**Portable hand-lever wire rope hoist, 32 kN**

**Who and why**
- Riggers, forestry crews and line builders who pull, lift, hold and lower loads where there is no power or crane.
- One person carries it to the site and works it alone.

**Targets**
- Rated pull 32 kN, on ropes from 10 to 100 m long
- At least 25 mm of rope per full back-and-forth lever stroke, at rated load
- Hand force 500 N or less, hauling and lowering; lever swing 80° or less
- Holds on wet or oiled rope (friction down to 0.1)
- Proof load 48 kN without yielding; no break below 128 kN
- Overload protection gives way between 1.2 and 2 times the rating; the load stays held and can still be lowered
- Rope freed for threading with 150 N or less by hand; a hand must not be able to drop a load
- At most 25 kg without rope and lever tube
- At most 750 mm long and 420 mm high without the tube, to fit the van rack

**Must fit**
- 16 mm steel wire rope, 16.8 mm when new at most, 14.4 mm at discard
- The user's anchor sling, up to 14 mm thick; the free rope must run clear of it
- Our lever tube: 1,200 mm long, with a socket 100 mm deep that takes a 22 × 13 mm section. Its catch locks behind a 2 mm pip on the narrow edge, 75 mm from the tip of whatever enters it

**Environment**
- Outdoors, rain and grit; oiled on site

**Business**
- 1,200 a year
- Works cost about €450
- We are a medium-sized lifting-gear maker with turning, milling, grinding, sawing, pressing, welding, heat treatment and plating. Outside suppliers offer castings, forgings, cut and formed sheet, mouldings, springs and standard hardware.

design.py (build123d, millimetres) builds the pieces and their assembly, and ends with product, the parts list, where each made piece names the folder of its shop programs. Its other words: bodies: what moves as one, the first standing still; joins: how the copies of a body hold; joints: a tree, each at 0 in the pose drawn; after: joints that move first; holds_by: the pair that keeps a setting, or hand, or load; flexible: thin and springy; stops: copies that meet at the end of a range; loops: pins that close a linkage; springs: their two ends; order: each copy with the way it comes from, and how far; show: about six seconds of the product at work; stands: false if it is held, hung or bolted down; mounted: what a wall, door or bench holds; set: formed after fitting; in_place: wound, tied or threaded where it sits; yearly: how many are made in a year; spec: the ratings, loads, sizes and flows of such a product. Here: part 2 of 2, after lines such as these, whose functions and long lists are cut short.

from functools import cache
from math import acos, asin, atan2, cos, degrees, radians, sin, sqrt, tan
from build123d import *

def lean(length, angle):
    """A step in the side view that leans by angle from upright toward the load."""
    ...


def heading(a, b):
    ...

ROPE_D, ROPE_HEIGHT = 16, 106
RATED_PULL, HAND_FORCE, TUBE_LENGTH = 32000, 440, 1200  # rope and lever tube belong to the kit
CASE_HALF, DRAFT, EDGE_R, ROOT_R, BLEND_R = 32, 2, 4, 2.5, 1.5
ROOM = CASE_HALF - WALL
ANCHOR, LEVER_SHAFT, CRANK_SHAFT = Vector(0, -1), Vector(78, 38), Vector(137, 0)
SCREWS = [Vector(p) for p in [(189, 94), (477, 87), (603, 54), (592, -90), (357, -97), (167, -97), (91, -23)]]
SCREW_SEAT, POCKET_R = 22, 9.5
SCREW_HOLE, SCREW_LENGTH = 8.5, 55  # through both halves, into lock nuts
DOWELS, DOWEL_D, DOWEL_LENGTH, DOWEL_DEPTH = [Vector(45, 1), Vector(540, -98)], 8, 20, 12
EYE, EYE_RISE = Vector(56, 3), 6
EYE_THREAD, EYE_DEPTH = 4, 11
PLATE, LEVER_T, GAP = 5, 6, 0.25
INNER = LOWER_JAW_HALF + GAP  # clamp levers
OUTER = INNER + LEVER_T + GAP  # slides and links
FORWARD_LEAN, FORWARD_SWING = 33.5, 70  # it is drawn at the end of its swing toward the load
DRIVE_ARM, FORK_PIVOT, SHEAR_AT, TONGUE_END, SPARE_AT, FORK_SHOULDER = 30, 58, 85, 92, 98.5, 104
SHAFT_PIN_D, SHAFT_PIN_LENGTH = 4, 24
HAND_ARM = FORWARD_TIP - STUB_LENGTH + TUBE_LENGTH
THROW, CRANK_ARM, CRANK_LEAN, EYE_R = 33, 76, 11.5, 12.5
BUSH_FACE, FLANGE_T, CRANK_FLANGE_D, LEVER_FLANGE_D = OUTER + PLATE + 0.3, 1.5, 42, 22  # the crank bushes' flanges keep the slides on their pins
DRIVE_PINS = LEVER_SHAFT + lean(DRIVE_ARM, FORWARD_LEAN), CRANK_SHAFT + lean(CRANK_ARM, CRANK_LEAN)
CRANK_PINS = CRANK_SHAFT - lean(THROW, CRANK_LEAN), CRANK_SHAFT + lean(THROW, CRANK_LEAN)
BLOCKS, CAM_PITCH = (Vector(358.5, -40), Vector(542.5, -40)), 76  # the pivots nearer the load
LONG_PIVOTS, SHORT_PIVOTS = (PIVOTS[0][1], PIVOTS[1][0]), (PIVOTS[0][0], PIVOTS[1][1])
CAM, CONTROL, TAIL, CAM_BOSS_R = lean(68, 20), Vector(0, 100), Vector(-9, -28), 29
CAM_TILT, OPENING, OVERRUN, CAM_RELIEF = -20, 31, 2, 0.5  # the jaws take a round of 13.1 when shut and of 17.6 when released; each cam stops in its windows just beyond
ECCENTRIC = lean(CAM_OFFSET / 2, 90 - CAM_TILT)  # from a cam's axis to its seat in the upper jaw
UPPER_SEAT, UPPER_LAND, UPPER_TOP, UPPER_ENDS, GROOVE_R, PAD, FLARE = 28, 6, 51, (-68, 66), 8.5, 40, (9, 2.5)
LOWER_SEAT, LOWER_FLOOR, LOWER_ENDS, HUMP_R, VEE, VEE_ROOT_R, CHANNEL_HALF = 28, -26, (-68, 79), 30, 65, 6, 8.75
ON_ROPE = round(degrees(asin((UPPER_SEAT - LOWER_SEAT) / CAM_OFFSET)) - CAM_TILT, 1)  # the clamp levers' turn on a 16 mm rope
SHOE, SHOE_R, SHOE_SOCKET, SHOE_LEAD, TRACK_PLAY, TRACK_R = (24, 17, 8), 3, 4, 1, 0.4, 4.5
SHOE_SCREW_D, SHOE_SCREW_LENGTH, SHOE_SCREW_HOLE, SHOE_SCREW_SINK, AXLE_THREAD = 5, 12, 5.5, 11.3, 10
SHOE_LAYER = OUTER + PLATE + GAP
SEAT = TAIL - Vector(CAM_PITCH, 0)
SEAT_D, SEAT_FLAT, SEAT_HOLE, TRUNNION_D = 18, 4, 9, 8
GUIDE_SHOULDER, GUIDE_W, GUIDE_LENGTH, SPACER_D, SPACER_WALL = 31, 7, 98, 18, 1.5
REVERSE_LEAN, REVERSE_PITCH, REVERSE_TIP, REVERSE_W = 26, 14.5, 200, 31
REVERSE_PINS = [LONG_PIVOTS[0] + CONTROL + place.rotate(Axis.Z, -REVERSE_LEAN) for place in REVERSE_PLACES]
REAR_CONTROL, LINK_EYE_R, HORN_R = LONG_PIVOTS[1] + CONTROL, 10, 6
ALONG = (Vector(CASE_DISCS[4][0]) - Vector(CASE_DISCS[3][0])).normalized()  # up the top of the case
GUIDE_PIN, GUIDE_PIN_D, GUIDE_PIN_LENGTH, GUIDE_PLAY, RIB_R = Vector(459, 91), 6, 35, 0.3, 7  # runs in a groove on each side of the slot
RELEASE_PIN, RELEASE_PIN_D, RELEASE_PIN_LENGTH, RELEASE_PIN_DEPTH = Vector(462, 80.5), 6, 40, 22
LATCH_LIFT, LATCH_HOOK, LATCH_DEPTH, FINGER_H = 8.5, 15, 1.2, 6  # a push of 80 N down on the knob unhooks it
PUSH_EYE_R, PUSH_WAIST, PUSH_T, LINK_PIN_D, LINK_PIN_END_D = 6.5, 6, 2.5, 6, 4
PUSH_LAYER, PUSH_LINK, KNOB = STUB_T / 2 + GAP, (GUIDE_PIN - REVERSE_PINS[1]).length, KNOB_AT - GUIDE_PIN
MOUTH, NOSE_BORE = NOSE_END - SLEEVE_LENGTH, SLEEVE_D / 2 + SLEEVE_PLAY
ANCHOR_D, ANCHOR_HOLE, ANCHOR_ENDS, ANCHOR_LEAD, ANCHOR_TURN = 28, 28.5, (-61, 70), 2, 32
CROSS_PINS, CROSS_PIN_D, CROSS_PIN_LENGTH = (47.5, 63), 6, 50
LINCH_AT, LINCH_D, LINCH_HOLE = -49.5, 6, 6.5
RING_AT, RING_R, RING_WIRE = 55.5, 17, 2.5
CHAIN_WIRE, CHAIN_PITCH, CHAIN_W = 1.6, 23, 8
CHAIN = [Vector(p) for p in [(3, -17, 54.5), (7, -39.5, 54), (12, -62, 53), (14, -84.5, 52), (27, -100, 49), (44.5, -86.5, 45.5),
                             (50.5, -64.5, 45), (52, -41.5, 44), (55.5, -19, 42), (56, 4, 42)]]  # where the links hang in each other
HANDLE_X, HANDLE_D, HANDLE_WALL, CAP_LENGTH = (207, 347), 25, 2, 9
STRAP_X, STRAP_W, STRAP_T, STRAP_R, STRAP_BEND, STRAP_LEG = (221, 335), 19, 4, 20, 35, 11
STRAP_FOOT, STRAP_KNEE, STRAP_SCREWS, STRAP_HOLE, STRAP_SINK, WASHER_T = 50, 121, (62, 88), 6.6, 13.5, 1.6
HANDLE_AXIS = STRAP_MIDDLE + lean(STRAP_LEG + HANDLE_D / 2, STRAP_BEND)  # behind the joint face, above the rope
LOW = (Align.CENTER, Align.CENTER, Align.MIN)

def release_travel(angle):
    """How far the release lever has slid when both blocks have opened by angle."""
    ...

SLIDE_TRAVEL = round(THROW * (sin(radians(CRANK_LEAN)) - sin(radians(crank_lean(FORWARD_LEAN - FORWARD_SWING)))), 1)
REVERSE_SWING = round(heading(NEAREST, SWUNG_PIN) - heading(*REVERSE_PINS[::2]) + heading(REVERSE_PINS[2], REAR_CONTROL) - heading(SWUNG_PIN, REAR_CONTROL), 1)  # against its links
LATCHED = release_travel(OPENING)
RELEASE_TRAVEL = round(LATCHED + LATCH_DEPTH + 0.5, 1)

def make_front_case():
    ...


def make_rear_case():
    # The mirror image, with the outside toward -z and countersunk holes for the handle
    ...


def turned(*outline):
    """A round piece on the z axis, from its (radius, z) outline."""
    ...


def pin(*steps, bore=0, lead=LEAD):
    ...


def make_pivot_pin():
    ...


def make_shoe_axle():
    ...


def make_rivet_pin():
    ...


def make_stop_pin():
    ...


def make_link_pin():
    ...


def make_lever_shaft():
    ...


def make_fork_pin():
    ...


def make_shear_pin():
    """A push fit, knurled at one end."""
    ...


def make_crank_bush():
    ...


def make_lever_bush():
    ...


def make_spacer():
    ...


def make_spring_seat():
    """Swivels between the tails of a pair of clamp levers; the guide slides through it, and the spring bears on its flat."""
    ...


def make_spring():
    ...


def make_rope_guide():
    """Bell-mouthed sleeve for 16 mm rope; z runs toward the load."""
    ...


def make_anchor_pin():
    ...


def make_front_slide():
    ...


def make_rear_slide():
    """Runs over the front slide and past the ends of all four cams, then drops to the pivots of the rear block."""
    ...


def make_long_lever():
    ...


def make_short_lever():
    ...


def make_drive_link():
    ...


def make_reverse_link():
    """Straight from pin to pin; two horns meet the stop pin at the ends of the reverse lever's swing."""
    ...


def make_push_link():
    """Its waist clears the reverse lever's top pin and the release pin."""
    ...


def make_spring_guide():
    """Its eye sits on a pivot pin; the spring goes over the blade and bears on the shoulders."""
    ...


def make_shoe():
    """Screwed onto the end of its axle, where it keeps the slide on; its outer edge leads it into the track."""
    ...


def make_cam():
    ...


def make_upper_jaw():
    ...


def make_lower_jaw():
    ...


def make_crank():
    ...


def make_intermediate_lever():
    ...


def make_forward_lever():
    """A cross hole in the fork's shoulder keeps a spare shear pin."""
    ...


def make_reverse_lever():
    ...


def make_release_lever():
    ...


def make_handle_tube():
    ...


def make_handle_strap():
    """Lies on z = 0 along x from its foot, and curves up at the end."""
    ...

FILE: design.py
# Bought pieces
def socket(across, z, depth):
    return extrude(Plane.XY.offset(z) * RegularPolygon(across / 2, 6, major_radius=False), -depth)


def make_case_screw():
    return turned((0, -SCREW_LENGTH), (4, -SCREW_LENGTH), (4, 0), (6.5, 0), (6.5, 7.2), (5.8, 8), (0, 8)) - socket(6, 8, 4.4)

def make_handle_screw():
    return turned((0, -20), (3, -20), (3, -3.72), (6.72, 0), (0, 0)) - socket(4, 0, 2.5)


def make_shoe_screw():
    return turned((0, -SHOE_SCREW_LENGTH), (2.5, -SHOE_SCREW_LENGTH), (2.5, -3.1), (5.6, 0), (0, 0)) - socket(3, 0, 2)


def lock_nut(d, across, height, top):
    return socket(across, height, height) + Cylinder(0.44 * across, top, align=LOW) - Cylinder(d / 2, top, align=LOW)


def make_case_nut():
    return lock_nut(8, 13, 6.8, 9.2)


def make_handle_nut():
    return lock_nut(6, 10, 5.2, 7)


def make_handle_washer():
    return Cylinder(6, WASHER_T, align=LOW) - Cylinder(3.2, WASHER_T, align=LOW)


def dowel(d, length):
    r, lead = d / 2, d / 10
    return turned((0, 0), (r - lead, 0), (r, lead), (r, length - lead), (r - lead, length), (0, length))


def make_release_pin():
    return dowel(RELEASE_PIN_D, RELEASE_PIN_LENGTH)


def make_guide_pin():
    return dowel(GUIDE_PIN_D, GUIDE_PIN_LENGTH)


def make_dowel():
    return dowel(DOWEL_D, DOWEL_LENGTH)


def make_shaft_pin():
    return pin((SHAFT_PIN_D, SHAFT_PIN_LENGTH / 2), bore=2.4)


def make_cross_pin():
    return pin((CROSS_PIN_D, CROSS_PIN_LENGTH / 2), bore=3.6)


def tube_plug(*head):
    """A hollow plug whose three fins spring into the handle tube; head is its outline, from the inside round to the rim."""
    bore = HANDLE_D / 2 - HANDLE_WALL
    fins = [(r, z + up) for z in (3, 6, 9) for r, up in [(bore - 1, 0), (bore + 0.3, 0), (bore + 0.3, 0.6), (bore - 1, 1)]]
    return turned(*head, (bore - 1, 0), *fins, (bore - 2.2, 10))


def make_handle_cap():
    r, inside = HANDLE_D / 2, HANDLE_D / 2 - HANDLE_WALL - 2.2
    return tube_plug((inside, 0), (r - 1.5, -1.5), (r - 3, 1.5 - CAP_LENGTH), (0, 1.5 - CAP_LENGTH), (0, -CAP_LENGTH), (r - 3, -CAP_LENGTH), (r - 1, 1.5 - CAP_LENGTH), (r, -3), (r, 0))


def make_handle_plug():
    r, inside = HANDLE_D / 2, HANDLE_D / 2 - HANDLE_WALL - 2.2
    return tube_plug((inside, 0.5), (0, 0.5), (0, -1), (r - 1, -1), (r - 1, 0))


def make_ring():
    return Torus(RING_R, RING_WIRE / 2)


def make_chain_link():
    path = SlotOverall(CHAIN_PITCH + CHAIN_WIRE, CHAIN_W - CHAIN_WIRE).wire()
    return sweep(Plane(path @ 0, z_dir=path % 0) * Circle(CHAIN_WIRE / 2), path)


def make_eye():
    return Pos(0, 0, -8) * Cylinder(EYE_THREAD / 2, 9, align=LOW) + Cylinder(3.5, 1.5, align=LOW) + Pos(0, 0, EYE_RISE) * Rot(90, 0, 0) * Torus(4, 1)


def make_linchpin_ring():
    """It springs down over the anchor pin, onto the tip of the linchpin."""
    return Pos(22.4, 0) * Rot(0, -6.5, 0) * Pos(-19, 0) * Torus(19, 1.25)


def make_linchpin():
    r = LINCH_D / 2
    return Rot(0, 90, 0) * turned((0, -26), (r - 1, -26), (r, -23), (r, 17), (5, 17), (5, 28), (0, 28)) - make_linchpin_ring()


def at(place, z=0, turn=0):
    """From the side view into the frame of the product."""
    return Location((Vector(place).X, -z, ROPE_HEIGHT + Vector(place).Y), (90, 0, turn))


def spot(place, z=0):
    return list(at(place, z).position)


def pair(place, layer, thickness=PLATE, turn=0):
    """The far and the near one of two flat pieces."""
    return [at(place, -layer - thickness, turn), at(place, layer, turn)]


def chain_link(k):
    a, b = (at(p, p.Z).position for p in CHAIN[k:k + 2])
    return Location(Plane((a + b) / 2, x_dir=b - a, z_dir=(b - a).cross(Vector(0, 1, 0)))) * Rot(90 * (k % 2), 0, 0)


if __name__ == "__main__":
    ORIGIN, GUIDE_TURN = Vector(0, 0), heading(Vector(0, 0), SEAT)
    forward, reverse, anchor = at(LEVER_SHAFT, 0, -FORWARD_LEAN), at(REVERSE_PINS[0], 0, -REVERSE_LEAN), at(ANCHOR, 0, ANCHOR_TURN)
    along_x, handle = Rot(0, 90, 0), at((HANDLE_X[0], HANDLE_AXIS.Y), -HANDLE_AXIS.X) * Rot(0, 90, 0)
    cams = [pivot + CAM for pivots in zip(LONG_PIVOTS, SHORT_PIVOTS) for pivot in pivots]
    jaws, sides = [block + CAM - Vector(CAM_PITCH / 2, 0) for block in BLOCKS], [Rot(180, 0, 0), Rot(0, 0, 0)]
    strap_screws = [(x, y) for x in STRAP_X for y in STRAP_SCREWS]
    made = cache(lambda make: make())
    assembly = Compound(children=[
        at(ORIGIN) * make_front_case(),  # Front case-1
        at(ORIGIN) * make_rear_case(),  # Rear case-1
        *[at(p, SCREW_SEAT) * made(make_case_screw) for p in SCREWS],  # Case screw
        *[at(p, -SCREW_SEAT) * Rot(180, 0, 0) * made(make_case_nut) for p in SCREWS],  # Case nut
        *[at(p, -DOWEL_LENGTH / 2) * made(make_dowel) for p in DOWELS],  # Dowel
        *[at(CRANK_SHAFT) * side * Pos(0, 0, BUSH_FACE) * made(make_crank_bush) for side in sides],  # Crank bush
        *[at(LEVER_SHAFT) * side * Pos(0, 0, BUSH_FACE) * made(make_lever_bush) for side in sides],  # Lever bush

        at((MOUTH, 0)) * along_x * make_rope_guide(),  # Rope guide-1
        forward * make_intermediate_lever(),  # Intermediate lever-1
        forward * make_lever_shaft(),  # Lever shaft-1
        forward * along_x * make_shaft_pin(),  # Shaft pin-1
        forward * make_forward_lever(),  # Forward lever-1
        forward * Pos(0, FORK_PIVOT) * make_fork_pin(),  # Fork pin-1
        *[forward * p * made(make_shear_pin) for p in (Pos(0, SHEAR_AT), Pos(0, SPARE_AT) * Rot(0, -90, 0))],  # Shear pin

        *[p * made(make_drive_link) for p in pair(DRIVE_PINS[0], OUTER, turn=heading(*DRIVE_PINS))],  # Drive link
        at(CRANK_SHAFT, 0, -CRANK_LEAN) * make_crank(),  # Crank-1
        *[at(p) * made(make_pivot_pin) for p in (*CRANK_PINS, *SHORT_PIVOTS)],  # Pivot pin
        *[at(p) * made(make_rivet_pin) for p in (*DRIVE_PINS, REVERSE_PINS[2], REAR_CONTROL)],  # Rivet pin
        *[p * made(make_front_slide) for p in pair(ORIGIN, OUTER)],  # Front slide
        *[p * made(make_rear_slide) for p in pair(ORIGIN, OUTER)],  # Rear slide
        *[at(p) * made(make_shoe_axle) for p in LONG_PIVOTS],  # Shoe axle
        *[at(p) * side * Pos(0, 0, SHOE_LAYER) * made(make_shoe) for p in LONG_PIVOTS for side in sides],  # Shoe
        *[at(p) * side * Pos(0, 0, SHOE_LAYER + SHOE[2]) * made(make_shoe_screw) for p in LONG_PIVOTS for side in sides],  # Shoe screw
        *[p * made(make_long_lever) for pivot in LONG_PIVOTS for p in pair(pivot, INNER, LEVER_T)],  # Long lever
        *[p * made(make_short_lever) for pivot in SHORT_PIVOTS for p in pair(pivot, INNER, LEVER_T)],  # Short lever
        *[at(p, 0, CAM_TILT) * made(make_cam) for p in cams],  # Cam
        *[at(p + ECCENTRIC - Vector(0, UPPER_SEAT)) * made(make_upper_jaw) for p in jaws],  # Upper jaw
        *[at(p - ECCENTRIC - Vector(0, LOWER_SEAT)) * made(make_lower_jaw) for p in jaws],  # Lower jaw
        *[at(block, -PLATE / 2, GUIDE_TURN) * made(make_spring_guide) for block in BLOCKS],  # Spring guide
        *[at(block, way * (PLATE / 2 + INNER) / 2) * made(make_spacer) for block in BLOCKS for way in (-1, 1)],  # Spacer
        *[at(block + SEAT, 0, GUIDE_TURN) * made(make_spring_seat) for block in BLOCKS],  # Spring seat
        *[at(block, 0, GUIDE_TURN) * Pos(GUIDE_SHOULDER, 0) * along_x * made(make_spring) for block in BLOCKS],  # Spring
        reverse * make_reverse_lever(),  # Reverse lever-1
        at(REVERSE_PINS[0]) * make_stop_pin(),  # Stop pin-1
        *[p * made(make_reverse_link) for p in pair(ORIGIN, OUTER)],  # Reverse link
        at(GUIDE_PIN) * make_release_lever(),  # Release lever-1
        at(GUIDE_PIN, -GUIDE_PIN_LENGTH / 2) * make_guide_pin(),  # Guide pin-1
        at(RELEASE_PIN, -RELEASE_PIN_LENGTH / 2) * make_release_pin(),  # Release pin-1
        *[p * made(make_push_link) for p in pair(REVERSE_PINS[1], PUSH_LAYER, PUSH_T, heading(REVERSE_PINS[1], GUIDE_PIN))],  # Push link
        at(REVERSE_PINS[1]) * make_link_pin(),  # Link pin-1
        handle * make_handle_tube(),  # Handle tube-1
        *[at((x, STRAP_FOOT), -CASE_HALF, 90) * Rot(180, 0, 0) * made(make_handle_strap) for x in STRAP_X],  # Handle strap
        handle * make_handle_cap(),  # Handle cap-1
        handle * Pos(0, 0, HANDLE_X[1] - HANDLE_X[0]) * Rot(180, 0, 0) * make_handle_plug(),  # Handle plug-1
        *[at(p, -ROOM) * made(make_handle_screw) for p in strap_screws],  # Handle screw
        *[at(p, -CASE_HALF - STRAP_T - WASHER_T) * made(make_handle_washer) for p in strap_screws],  # Handle washer
        *[at(p, -CASE_HALF - STRAP_T - WASHER_T) * Rot(180, 0, 0) * made(make_handle_nut) for p in strap_screws],  # Handle nut
        anchor * make_anchor_pin(),  # Anchor pin-1
        *[anchor * Pos(0, 0, z) * along_x * made(make_cross_pin) for z in CROSS_PINS],  # Cross pin
        anchor * Pos(0, 0, LINCH_AT) * make_linchpin(),  # Linchpin-1
        anchor * Pos(0, 0, LINCH_AT) * make_linchpin_ring(),  # Linchpin ring-1
        at(ANCHOR + Vector(0, (ANCHOR_D + RING_WIRE) / 2 - RING_R), RING_AT) * make_ring(),  # Ring-1
        *[chain_link(k) * made(make_chain_link) for k in range(len(CHAIN) - 1)],  # Chain link
        at(EYE, CASE_HALF) * make_eye(),  # Eye-1
    ])

ACROSS, NEAR, FAR = [0, 1, 0], [0, -1, 0], [0, 1, 0]
CAST, ALLOY, CASE_STEEL, WEAR, BRONZE, MILD = ("aluminium A356", "alloy steel 42CrMo4", "case-hardening steel 16MnCr5", "wear steel 450 HB",
                                               "phosphor bronze", "mild steel S235")
MADE = {
    (CAST, "aluminium"): ["Front case", "Rear case"],  # heat treated to T6
    (ALLOY, "zinc steel"): ["Forward lever", "Intermediate lever", "Reverse lever", "Release lever", "Anchor pin", "Fork pin"],
    (ALLOY, "blackened steel"): ["Upper jaw", "Lower jaw", "Cam", "Pivot pin", "Shoe axle", "Stop pin", "Lever shaft"],
    (ALLOY, "steel"): ["Crank"],
    (CASE_STEEL, "blackened steel"): ["Rope guide", "Rivet pin"],
    ("steel C45", "zinc steel"): ["Spring seat"],
    (WEAR, "zinc steel"): ["Front slide", "Rear slide", "Long lever", "Short lever", "Drive link", "Reverse link"],
    (MILD, "zinc steel"): ["Push link", "Link pin", "Spring guide", "Spacer", "Handle tube"],
    ("structural steel S355", "zinc steel"): ["Handle strap"],
    (BRONZE, "bronze"): ["Crank bush", "Lever bush", "Shoe"],
    ("brass C360", "brass"): ["Shear pin"],
    ("spring steel", "blackened steel"): ["Spring"],
}


def copies(name, *numbers):
    return [f"{name}-{n}" for n in numbers]


def wire_part(name, grams, **more):
    return {"bought": name, "finish": "zinc steel", "material": "steel", "grams": grams, **more}


def hinge(name, on, place, **more):
    return {"name": name, "type": "hinge", "on": on, "moves": name, "at": spot(place), "axis": ACROSS, **more}


def slider(name, on, place, way):
    return {"name": name, "type": "slide", "on": on, "moves": name, "at": place, "axis": way}


def loop(first, second, place, **more):
    return {"between": [first, second], "at": spot(place), "axis": ACROSS, **more}


def put(*names, way=NEAR, travel=100, **more):
    return {"put": list(names), "from": way, "travel": travel, **more}


def aside(name, *steps):
    return {"group": name, "steps": list(steps)}


def way_of(step):
    return [step.X, 0, step.Y]


def jaw_block(n, side):
    """Bodies, joints, loops, spring and sub-assemblies of the front (1) or rear (2) block."""
    block, at_long, at_short, far, near = BLOCKS[n - 1], LONG_PIVOTS[n - 1], SHORT_PIVOTS[n - 1], 2 * n - 1, 2 * n
    slide, long, short, upper, lower, guide, seat, shoes = (f"{side} {name}" for name in (
        "slide", "long levers", "short levers", "upper jaw", "lower jaw", "guide", "seat", "shoes"))
    way = SEAT.normalized()
    return {
        "bodies": {slide: copies(slide.capitalize(), 1, 2) + copies("Pivot pin", n, n + 2) + copies("Spacer", far, near),  # pins and spacers turn freely
                   shoes: [f"Shoe axle-{n}", *copies("Shoe", far, near), *copies("Shoe screw", far, near)],
                   long: copies("Long lever", far, near) + [f"Cam-{far}"], short: copies("Short lever", far, near) + [f"Cam-{near}"],
                   upper: [f"Upper jaw-{n}"], lower: [f"Lower jaw-{n}"], guide: [f"Spring guide-{n}", f"Spring-{n}"], seat: [f"Spring seat-{n}"]},
        "joints": [hinge(slide, "crank", CRANK_PINS[n - 1]), slider(shoes, "case", spot(at_long), [1, 0, 0]), hinge(long, shoes, at_long), hinge(short, slide, at_short),
                   hinge(upper, long, at_long + CAM + ECCENTRIC), hinge(lower, long, at_long + CAM - ECCENTRIC),
                   hinge(guide, shoes if block == at_long else slide, block), slider(seat, guide, spot(block + SEAT), way_of(way))],
        "loops": [loop(shoes, slide, at_long), loop(seat, short if block == at_long else long, block + SEAT),
                  loop(upper, short, at_short + CAM + ECCENTRIC), loop(lower, short, at_short + CAM - ECCENTRIC)],
        "springs": [{"copy": f"Spring-{n}", "from": [guide, spot(block + way * GUIDE_SHOULDER)], "to": [seat, spot(block + SEAT - way * SEAT_FLAT)]}],
        "order": [
            aside(f"{side} spring", {"put": [f"Spring guide-{n}"]}, put(f"Spring-{n}", way=way_of(way)), put(f"Spring seat-{n}", way=way_of(way))),
            aside(f"{side} block", {"put": [f"Lower jaw-{n}"]}, put(f"Upper jaw-{n}", way=[0, 0, 1]), put(*copies("Cam", far, near)),
                  put(f"Long lever-{far}", f"Short lever-{far}", way=FAR), put(f"Spacer-{far}"), put(f"@{side} spring"), put(f"Spacer-{near}"),
                  put(f"Long lever-{near}", f"Short lever-{near}"), put(f"Shoe axle-{n}", f"Pivot pin-{n + 2}"))],
    }


FRONT, REAR = jaw_block(1, "front"), jaw_block(2, "rear")
RIVETED = {"Drive link": copies("Rivet pin", 1, 2), "Reverse link": copies("Rivet pin", 3, 4), "Push link": ["Link pin-1"]}
LINKED = ["Ring-1", *copies("Chain link", *range(1, len(CHAIN))), "Eye-1"]
LEVER_EDGE = way_of(lean(1, FORWARD_LEAN - 90))
AT_WORK = {"front long levers": -ON_ROPE, "rear long levers": -ON_ROPE, "latch": 0}  # where a 16 mm rope stops the jaws
ANCHOR_CROSS = way_of(lean(1, 90 - ANCHOR_TURN))

product = {
    "name": "Wire rope hoist, 32 kN",
    "yearly": 1200,
    "pieces": {
        **{name: {"folder": name.lower().replace(" ", "_"), "material": material, "finish": finish, **({"set": True} if name in ("Rivet pin", "Link pin") else {})}
           for (material, finish), names in MADE.items() for name in names},
        "Case screw": {"bought": f"ISO4762 M8x{SCREW_LENGTH}", "finish": "zinc steel"},
        "Case nut": {"bought": "ISO7040 M8"},
        "Handle screw": {"bought": "ISO10642 M6x20", "finish": "zinc steel"},
        "Handle washer": {"bought": "ISO7089 M6"},
        "Handle nut": {"bought": "ISO7040 M6"},
        "Shoe screw": {"bought": f"ISO10642 M{SHOE_SCREW_D}x{SHOE_SCREW_LENGTH}"},
        "Release pin": {"bought": f"ISO2338 {RELEASE_PIN_D}x{RELEASE_PIN_LENGTH}"},
        "Guide pin": {"bought": f"ISO2338 {GUIDE_PIN_D}x{GUIDE_PIN_LENGTH}"},
        "Dowel": {"bought": f"ISO2338 {DOWEL_D}x{DOWEL_LENGTH}"},
        "Shaft pin": wire_part("spring pin ISO 8752 4 x 24", 1.5),
        "Cross pin": wire_part("spring pin ISO 8752 6 x 50", 7),
        "Linchpin": wire_part("linchpin DIN 11023, 6 mm", 17),
        "Linchpin ring": wire_part("linchpin DIN 11023, 6 mm", 4, material="spring steel", flexible=True),
        "Ring": wire_part("welded ring 2.5 x 32", 4),
        "Chain link": wire_part("long-link chain 1.6 mm", 1),  # bought as one length
        "Eye": wire_part("eye screw M4 x 8", 2, threads=[{"male": True, "d": EYE_THREAD, "pitch": 0.7, "from": [0, 0, 0], "to": [0, 0, -8]}]),
        "Handle cap": {"bought": "domed finned tube plug 25 x 2", "finish": "white plastic", "material": "LDPE", "grams": 2, "flexible": True},
        "Handle plug": {"bought": "flat finned tube plug 25 x 2", "finish": "light grey plastic", "material": "LDPE", "grams": 1.5, "flexible": True},
    },
    "bodies": {
        "case": ["Front case-1"],  # rope guide, dowels and release pin are shut in it, and the anchor pin pulls out once its linchpin is off
        # the fork is a hinge on its pin, which the shear pin locks until an overload breaks it
        "forward": ["Intermediate lever-1", "Lever shaft-1", "Shaft pin-1", "Forward lever-1", "Fork pin-1", "Shear pin-1", "Shear pin-2"],
        "crank": ["Crank-1"],
        **{name.lower(): copies(name, 1, 2) + pins for name, pins in RIVETED.items()},
        **FRONT["bodies"], **REAR["bodies"],  # the cams are keyed in the clamp levers with play
        "reverse": ["Reverse lever-1", "Stop pin-1"],  # the stop pin turns freely in the lever
        "release": ["Guide pin-1"], "latch": ["Release lever-1"],
    },
    "joins": [
        *[[pin, plate, "stake"] for name, pins in RIVETED.items() for pin in pins for plate in copies(name, 1, 2)],
        *[[f"{bush}-{n}", case, "press"] for bush in ("Crank bush", "Lever bush") for n, case in [(1, "Rear case-1"), (2, "Front case-1")]],
        *[[name, "Forward lever-1", "press"] for name in ("Fork pin-1", "Shear pin-1", "Shear pin-2")],
        *[["Shaft pin-1", name, "press"] for name in ("Lever shaft-1", "Intermediate lever-1")],
        *[[strap, "Handle tube-1", "weld"] for strap in copies("Handle strap", 1, 2)],  # MAG fillets
        *[[end, "Handle tube-1", "press"] for end in ("Handle cap-1", "Handle plug-1")],
        *[[cross, "Anchor pin-1", "press"] for cross in copies("Cross pin", 1, 2)],
        ["Linchpin ring-1", "Anchor pin-1", "snap"],
        *[[a, b, "linked"] for a, b in zip(LINKED, LINKED[1:])],
    ],
    "joints": [
        hinge("forward", "case", LEVER_SHAFT, range=[-FORWARD_SWING, 0], holds_by="hand", after=AT_WORK),
        hinge("drive link", "forward", DRIVE_PINS[0]),
        hinge("crank", "case", CRANK_SHAFT),
        *FRONT["joints"], *REAR["joints"],
        hinge("reverse link", "rear long levers", REAR_CONTROL),
        hinge("reverse", "reverse link", REVERSE_PINS[2], range=[-REVERSE_SWING, 0], holds_by="hand", after=AT_WORK),
        {**slider("release", "case", spot(GUIDE_PIN), way_of(ALONG)), "range": [0, RELEASE_TRAVEL], "holds_by": "hand",  # it springs back until the latch is in
         "after": {"forward": 0, "reverse": 0}},  # it works anywhere in the stroke
        hinge("latch", "release", GUIDE_PIN, range=[-LATCH_LIFT, 0], holds_by="hand", after={"release": RELEASE_TRAVEL, "forward": 0, "reverse": 0}),
        hinge("push link", "release", GUIDE_PIN),
    ],
    "loops": [loop("drive link", "crank", DRIVE_PINS[1]), *FRONT["loops"], *REAR["loops"],
              loop("reverse", "front long levers", REVERSE_PINS[0]), loop("push link", "reverse", REVERSE_PINS[1])],
    "springs": FRONT["springs"] + REAR["springs"],
    "stops": [*[{"joint": "forward", "at": end, "between": ["Drive link-2", "Front case-1"]} for end in (0, -FORWARD_SWING)],
              *[{"joint": "reverse", "at": end, "between": ["Stop pin-1", "Reverse link-2"]} for end in (0, -REVERSE_SWING)],
              *[{"joint": "release", "at": end, "between": ["Guide pin-1", "Front case-1"]} for end in (0, RELEASE_TRAVEL)]],
    "order": [
        aside("handle", {"put": ["Handle tube-1"]}, put(*copies("Handle strap", 1, 2), way=[0, 0, -1]),
              put("Handle cap-1", way=[-1, 0, 0]), put("Handle plug-1", way=[1, 0, 0])),
        *FRONT["order"], *REAR["order"],
        aside("forward lever", {"put": ["Intermediate lever-1"]}, put("Lever shaft-1"), put("Forward lever-1", way=way_of(lean(1, FORWARD_LEAN))),
              put("Fork pin-1", "Shear pin-1"), put("Shaft pin-1", "Shear pin-2", way=LEVER_EDGE)),
        aside("controls", {"put": ["Push link-1"]}, put("Link pin-1", "Guide pin-1"), put("Reverse lever-1", "Release lever-1"), put("Push link-2")),
        aside("linkage", {"put": ["Crank-1"]}, put(*copies("Pivot pin", 1, 2), "Rivet pin-2"), put("Front slide-1", "Rear slide-1", "Drive link-1", way=FAR),
              put("Rivet pin-1"), put("@forward lever"), put("@front block"), put("@rear block"), put("Front slide-2", "Rear slide-2", "Drive link-2"),
              *[put(*copies(name, *numbers), way=way) for numbers, way in [((1, 3), FAR), ((2, 4), NEAR)] for name in ("Shoe", "Shoe screw")],
              put("@controls", way=[0, 0, 1]), put("Stop pin-1", *copies("Rivet pin", 3, 4)), put("Reverse link-1", way=FAR), put("Reverse link-2")),
        aside("front half", {"put": ["Front case-1"]}, put("Crank bush-2", "Lever bush-2", way=FAR), put("Eye-1")),
        {"put": ["Rear case-1"]},
        put("Crank bush-1", "Lever bush-1"), put("@handle", way=FAR), put(*copies("Handle screw", 1, 2, 3, 4)),
        *[put(*copies(name, 1, 2, 3, 4), way=FAR) for name in ("Handle washer", "Handle nut")],
        put("Release pin-1", *copies("Dowel", 1, 2)), put("@linkage"), put("Rope guide-1"), put("@front half"),
        put(*copies("Case screw", *range(1, len(SCREWS) + 1))), put(*copies("Case nut", *range(1, len(SCREWS) + 1)), way=FAR),
        aside("anchor", {"put": ["Anchor pin-1"]}, put("Cross pin-1", way=ANCHOR_CROSS), put("Ring-1"), put("Cross pin-2", way=ANCHOR_CROSS)),
        put("@anchor", travel=140), put("Linchpin-1", "Linchpin ring-1", way=ANCHOR_CROSS),
        *[{"put": [link], "in_place": "opened"} for link in LINKED[1:-1]],  # only the two end links are opened
    ],
    "stands": False, "mounted": ["Anchor pin-1"],  # at work it hangs by this pin in a sling
    "spec": {"size": [660, None, 340], "grams": 21000,
             "work": [{"drive": "forward", "by": "arm", "out": "front shoes", "travel": SLIDE_TRAVEL}],
             "loads": [*[{"on": axle, "newtons": RATED_PULL, "way": [1, 0, 0]} for axle in copies("Shoe axle", 1, 2)],
                       {"joint": "forward", "newton_metres": HAND_FORCE * HAND_ARM / 1000}, {"joint": "reverse", "newton_metres": HAND_FORCE * HAND_ARM / 1000},
                       {"joint": "release", "newtons": 250}]},
    "show": [{"move": {"release": slid, "latch": -LATCH_LIFT * lifted, "forward": -FORWARD_SWING * swung, "reverse": -REVERSE_SWING * swung}, "seconds": seconds}
             for slid, lifted, swung, seconds in [(RELEASE_TRAVEL, 0, 0, 1), (RELEASE_TRAVEL, 1, 0, 0.3), (LATCHED, 1, 0, 0.4), (RELEASE_TRAVEL, 1, 0, 0.2), (RELEASE_TRAVEL, 0, 0, 0.2),
                                                  *[(release_travel(ON_ROPE), 0, swung, 0.8) for swung in (0, 1, 0, 1, 0)], (0, 0, 0, 0.5)]],
}
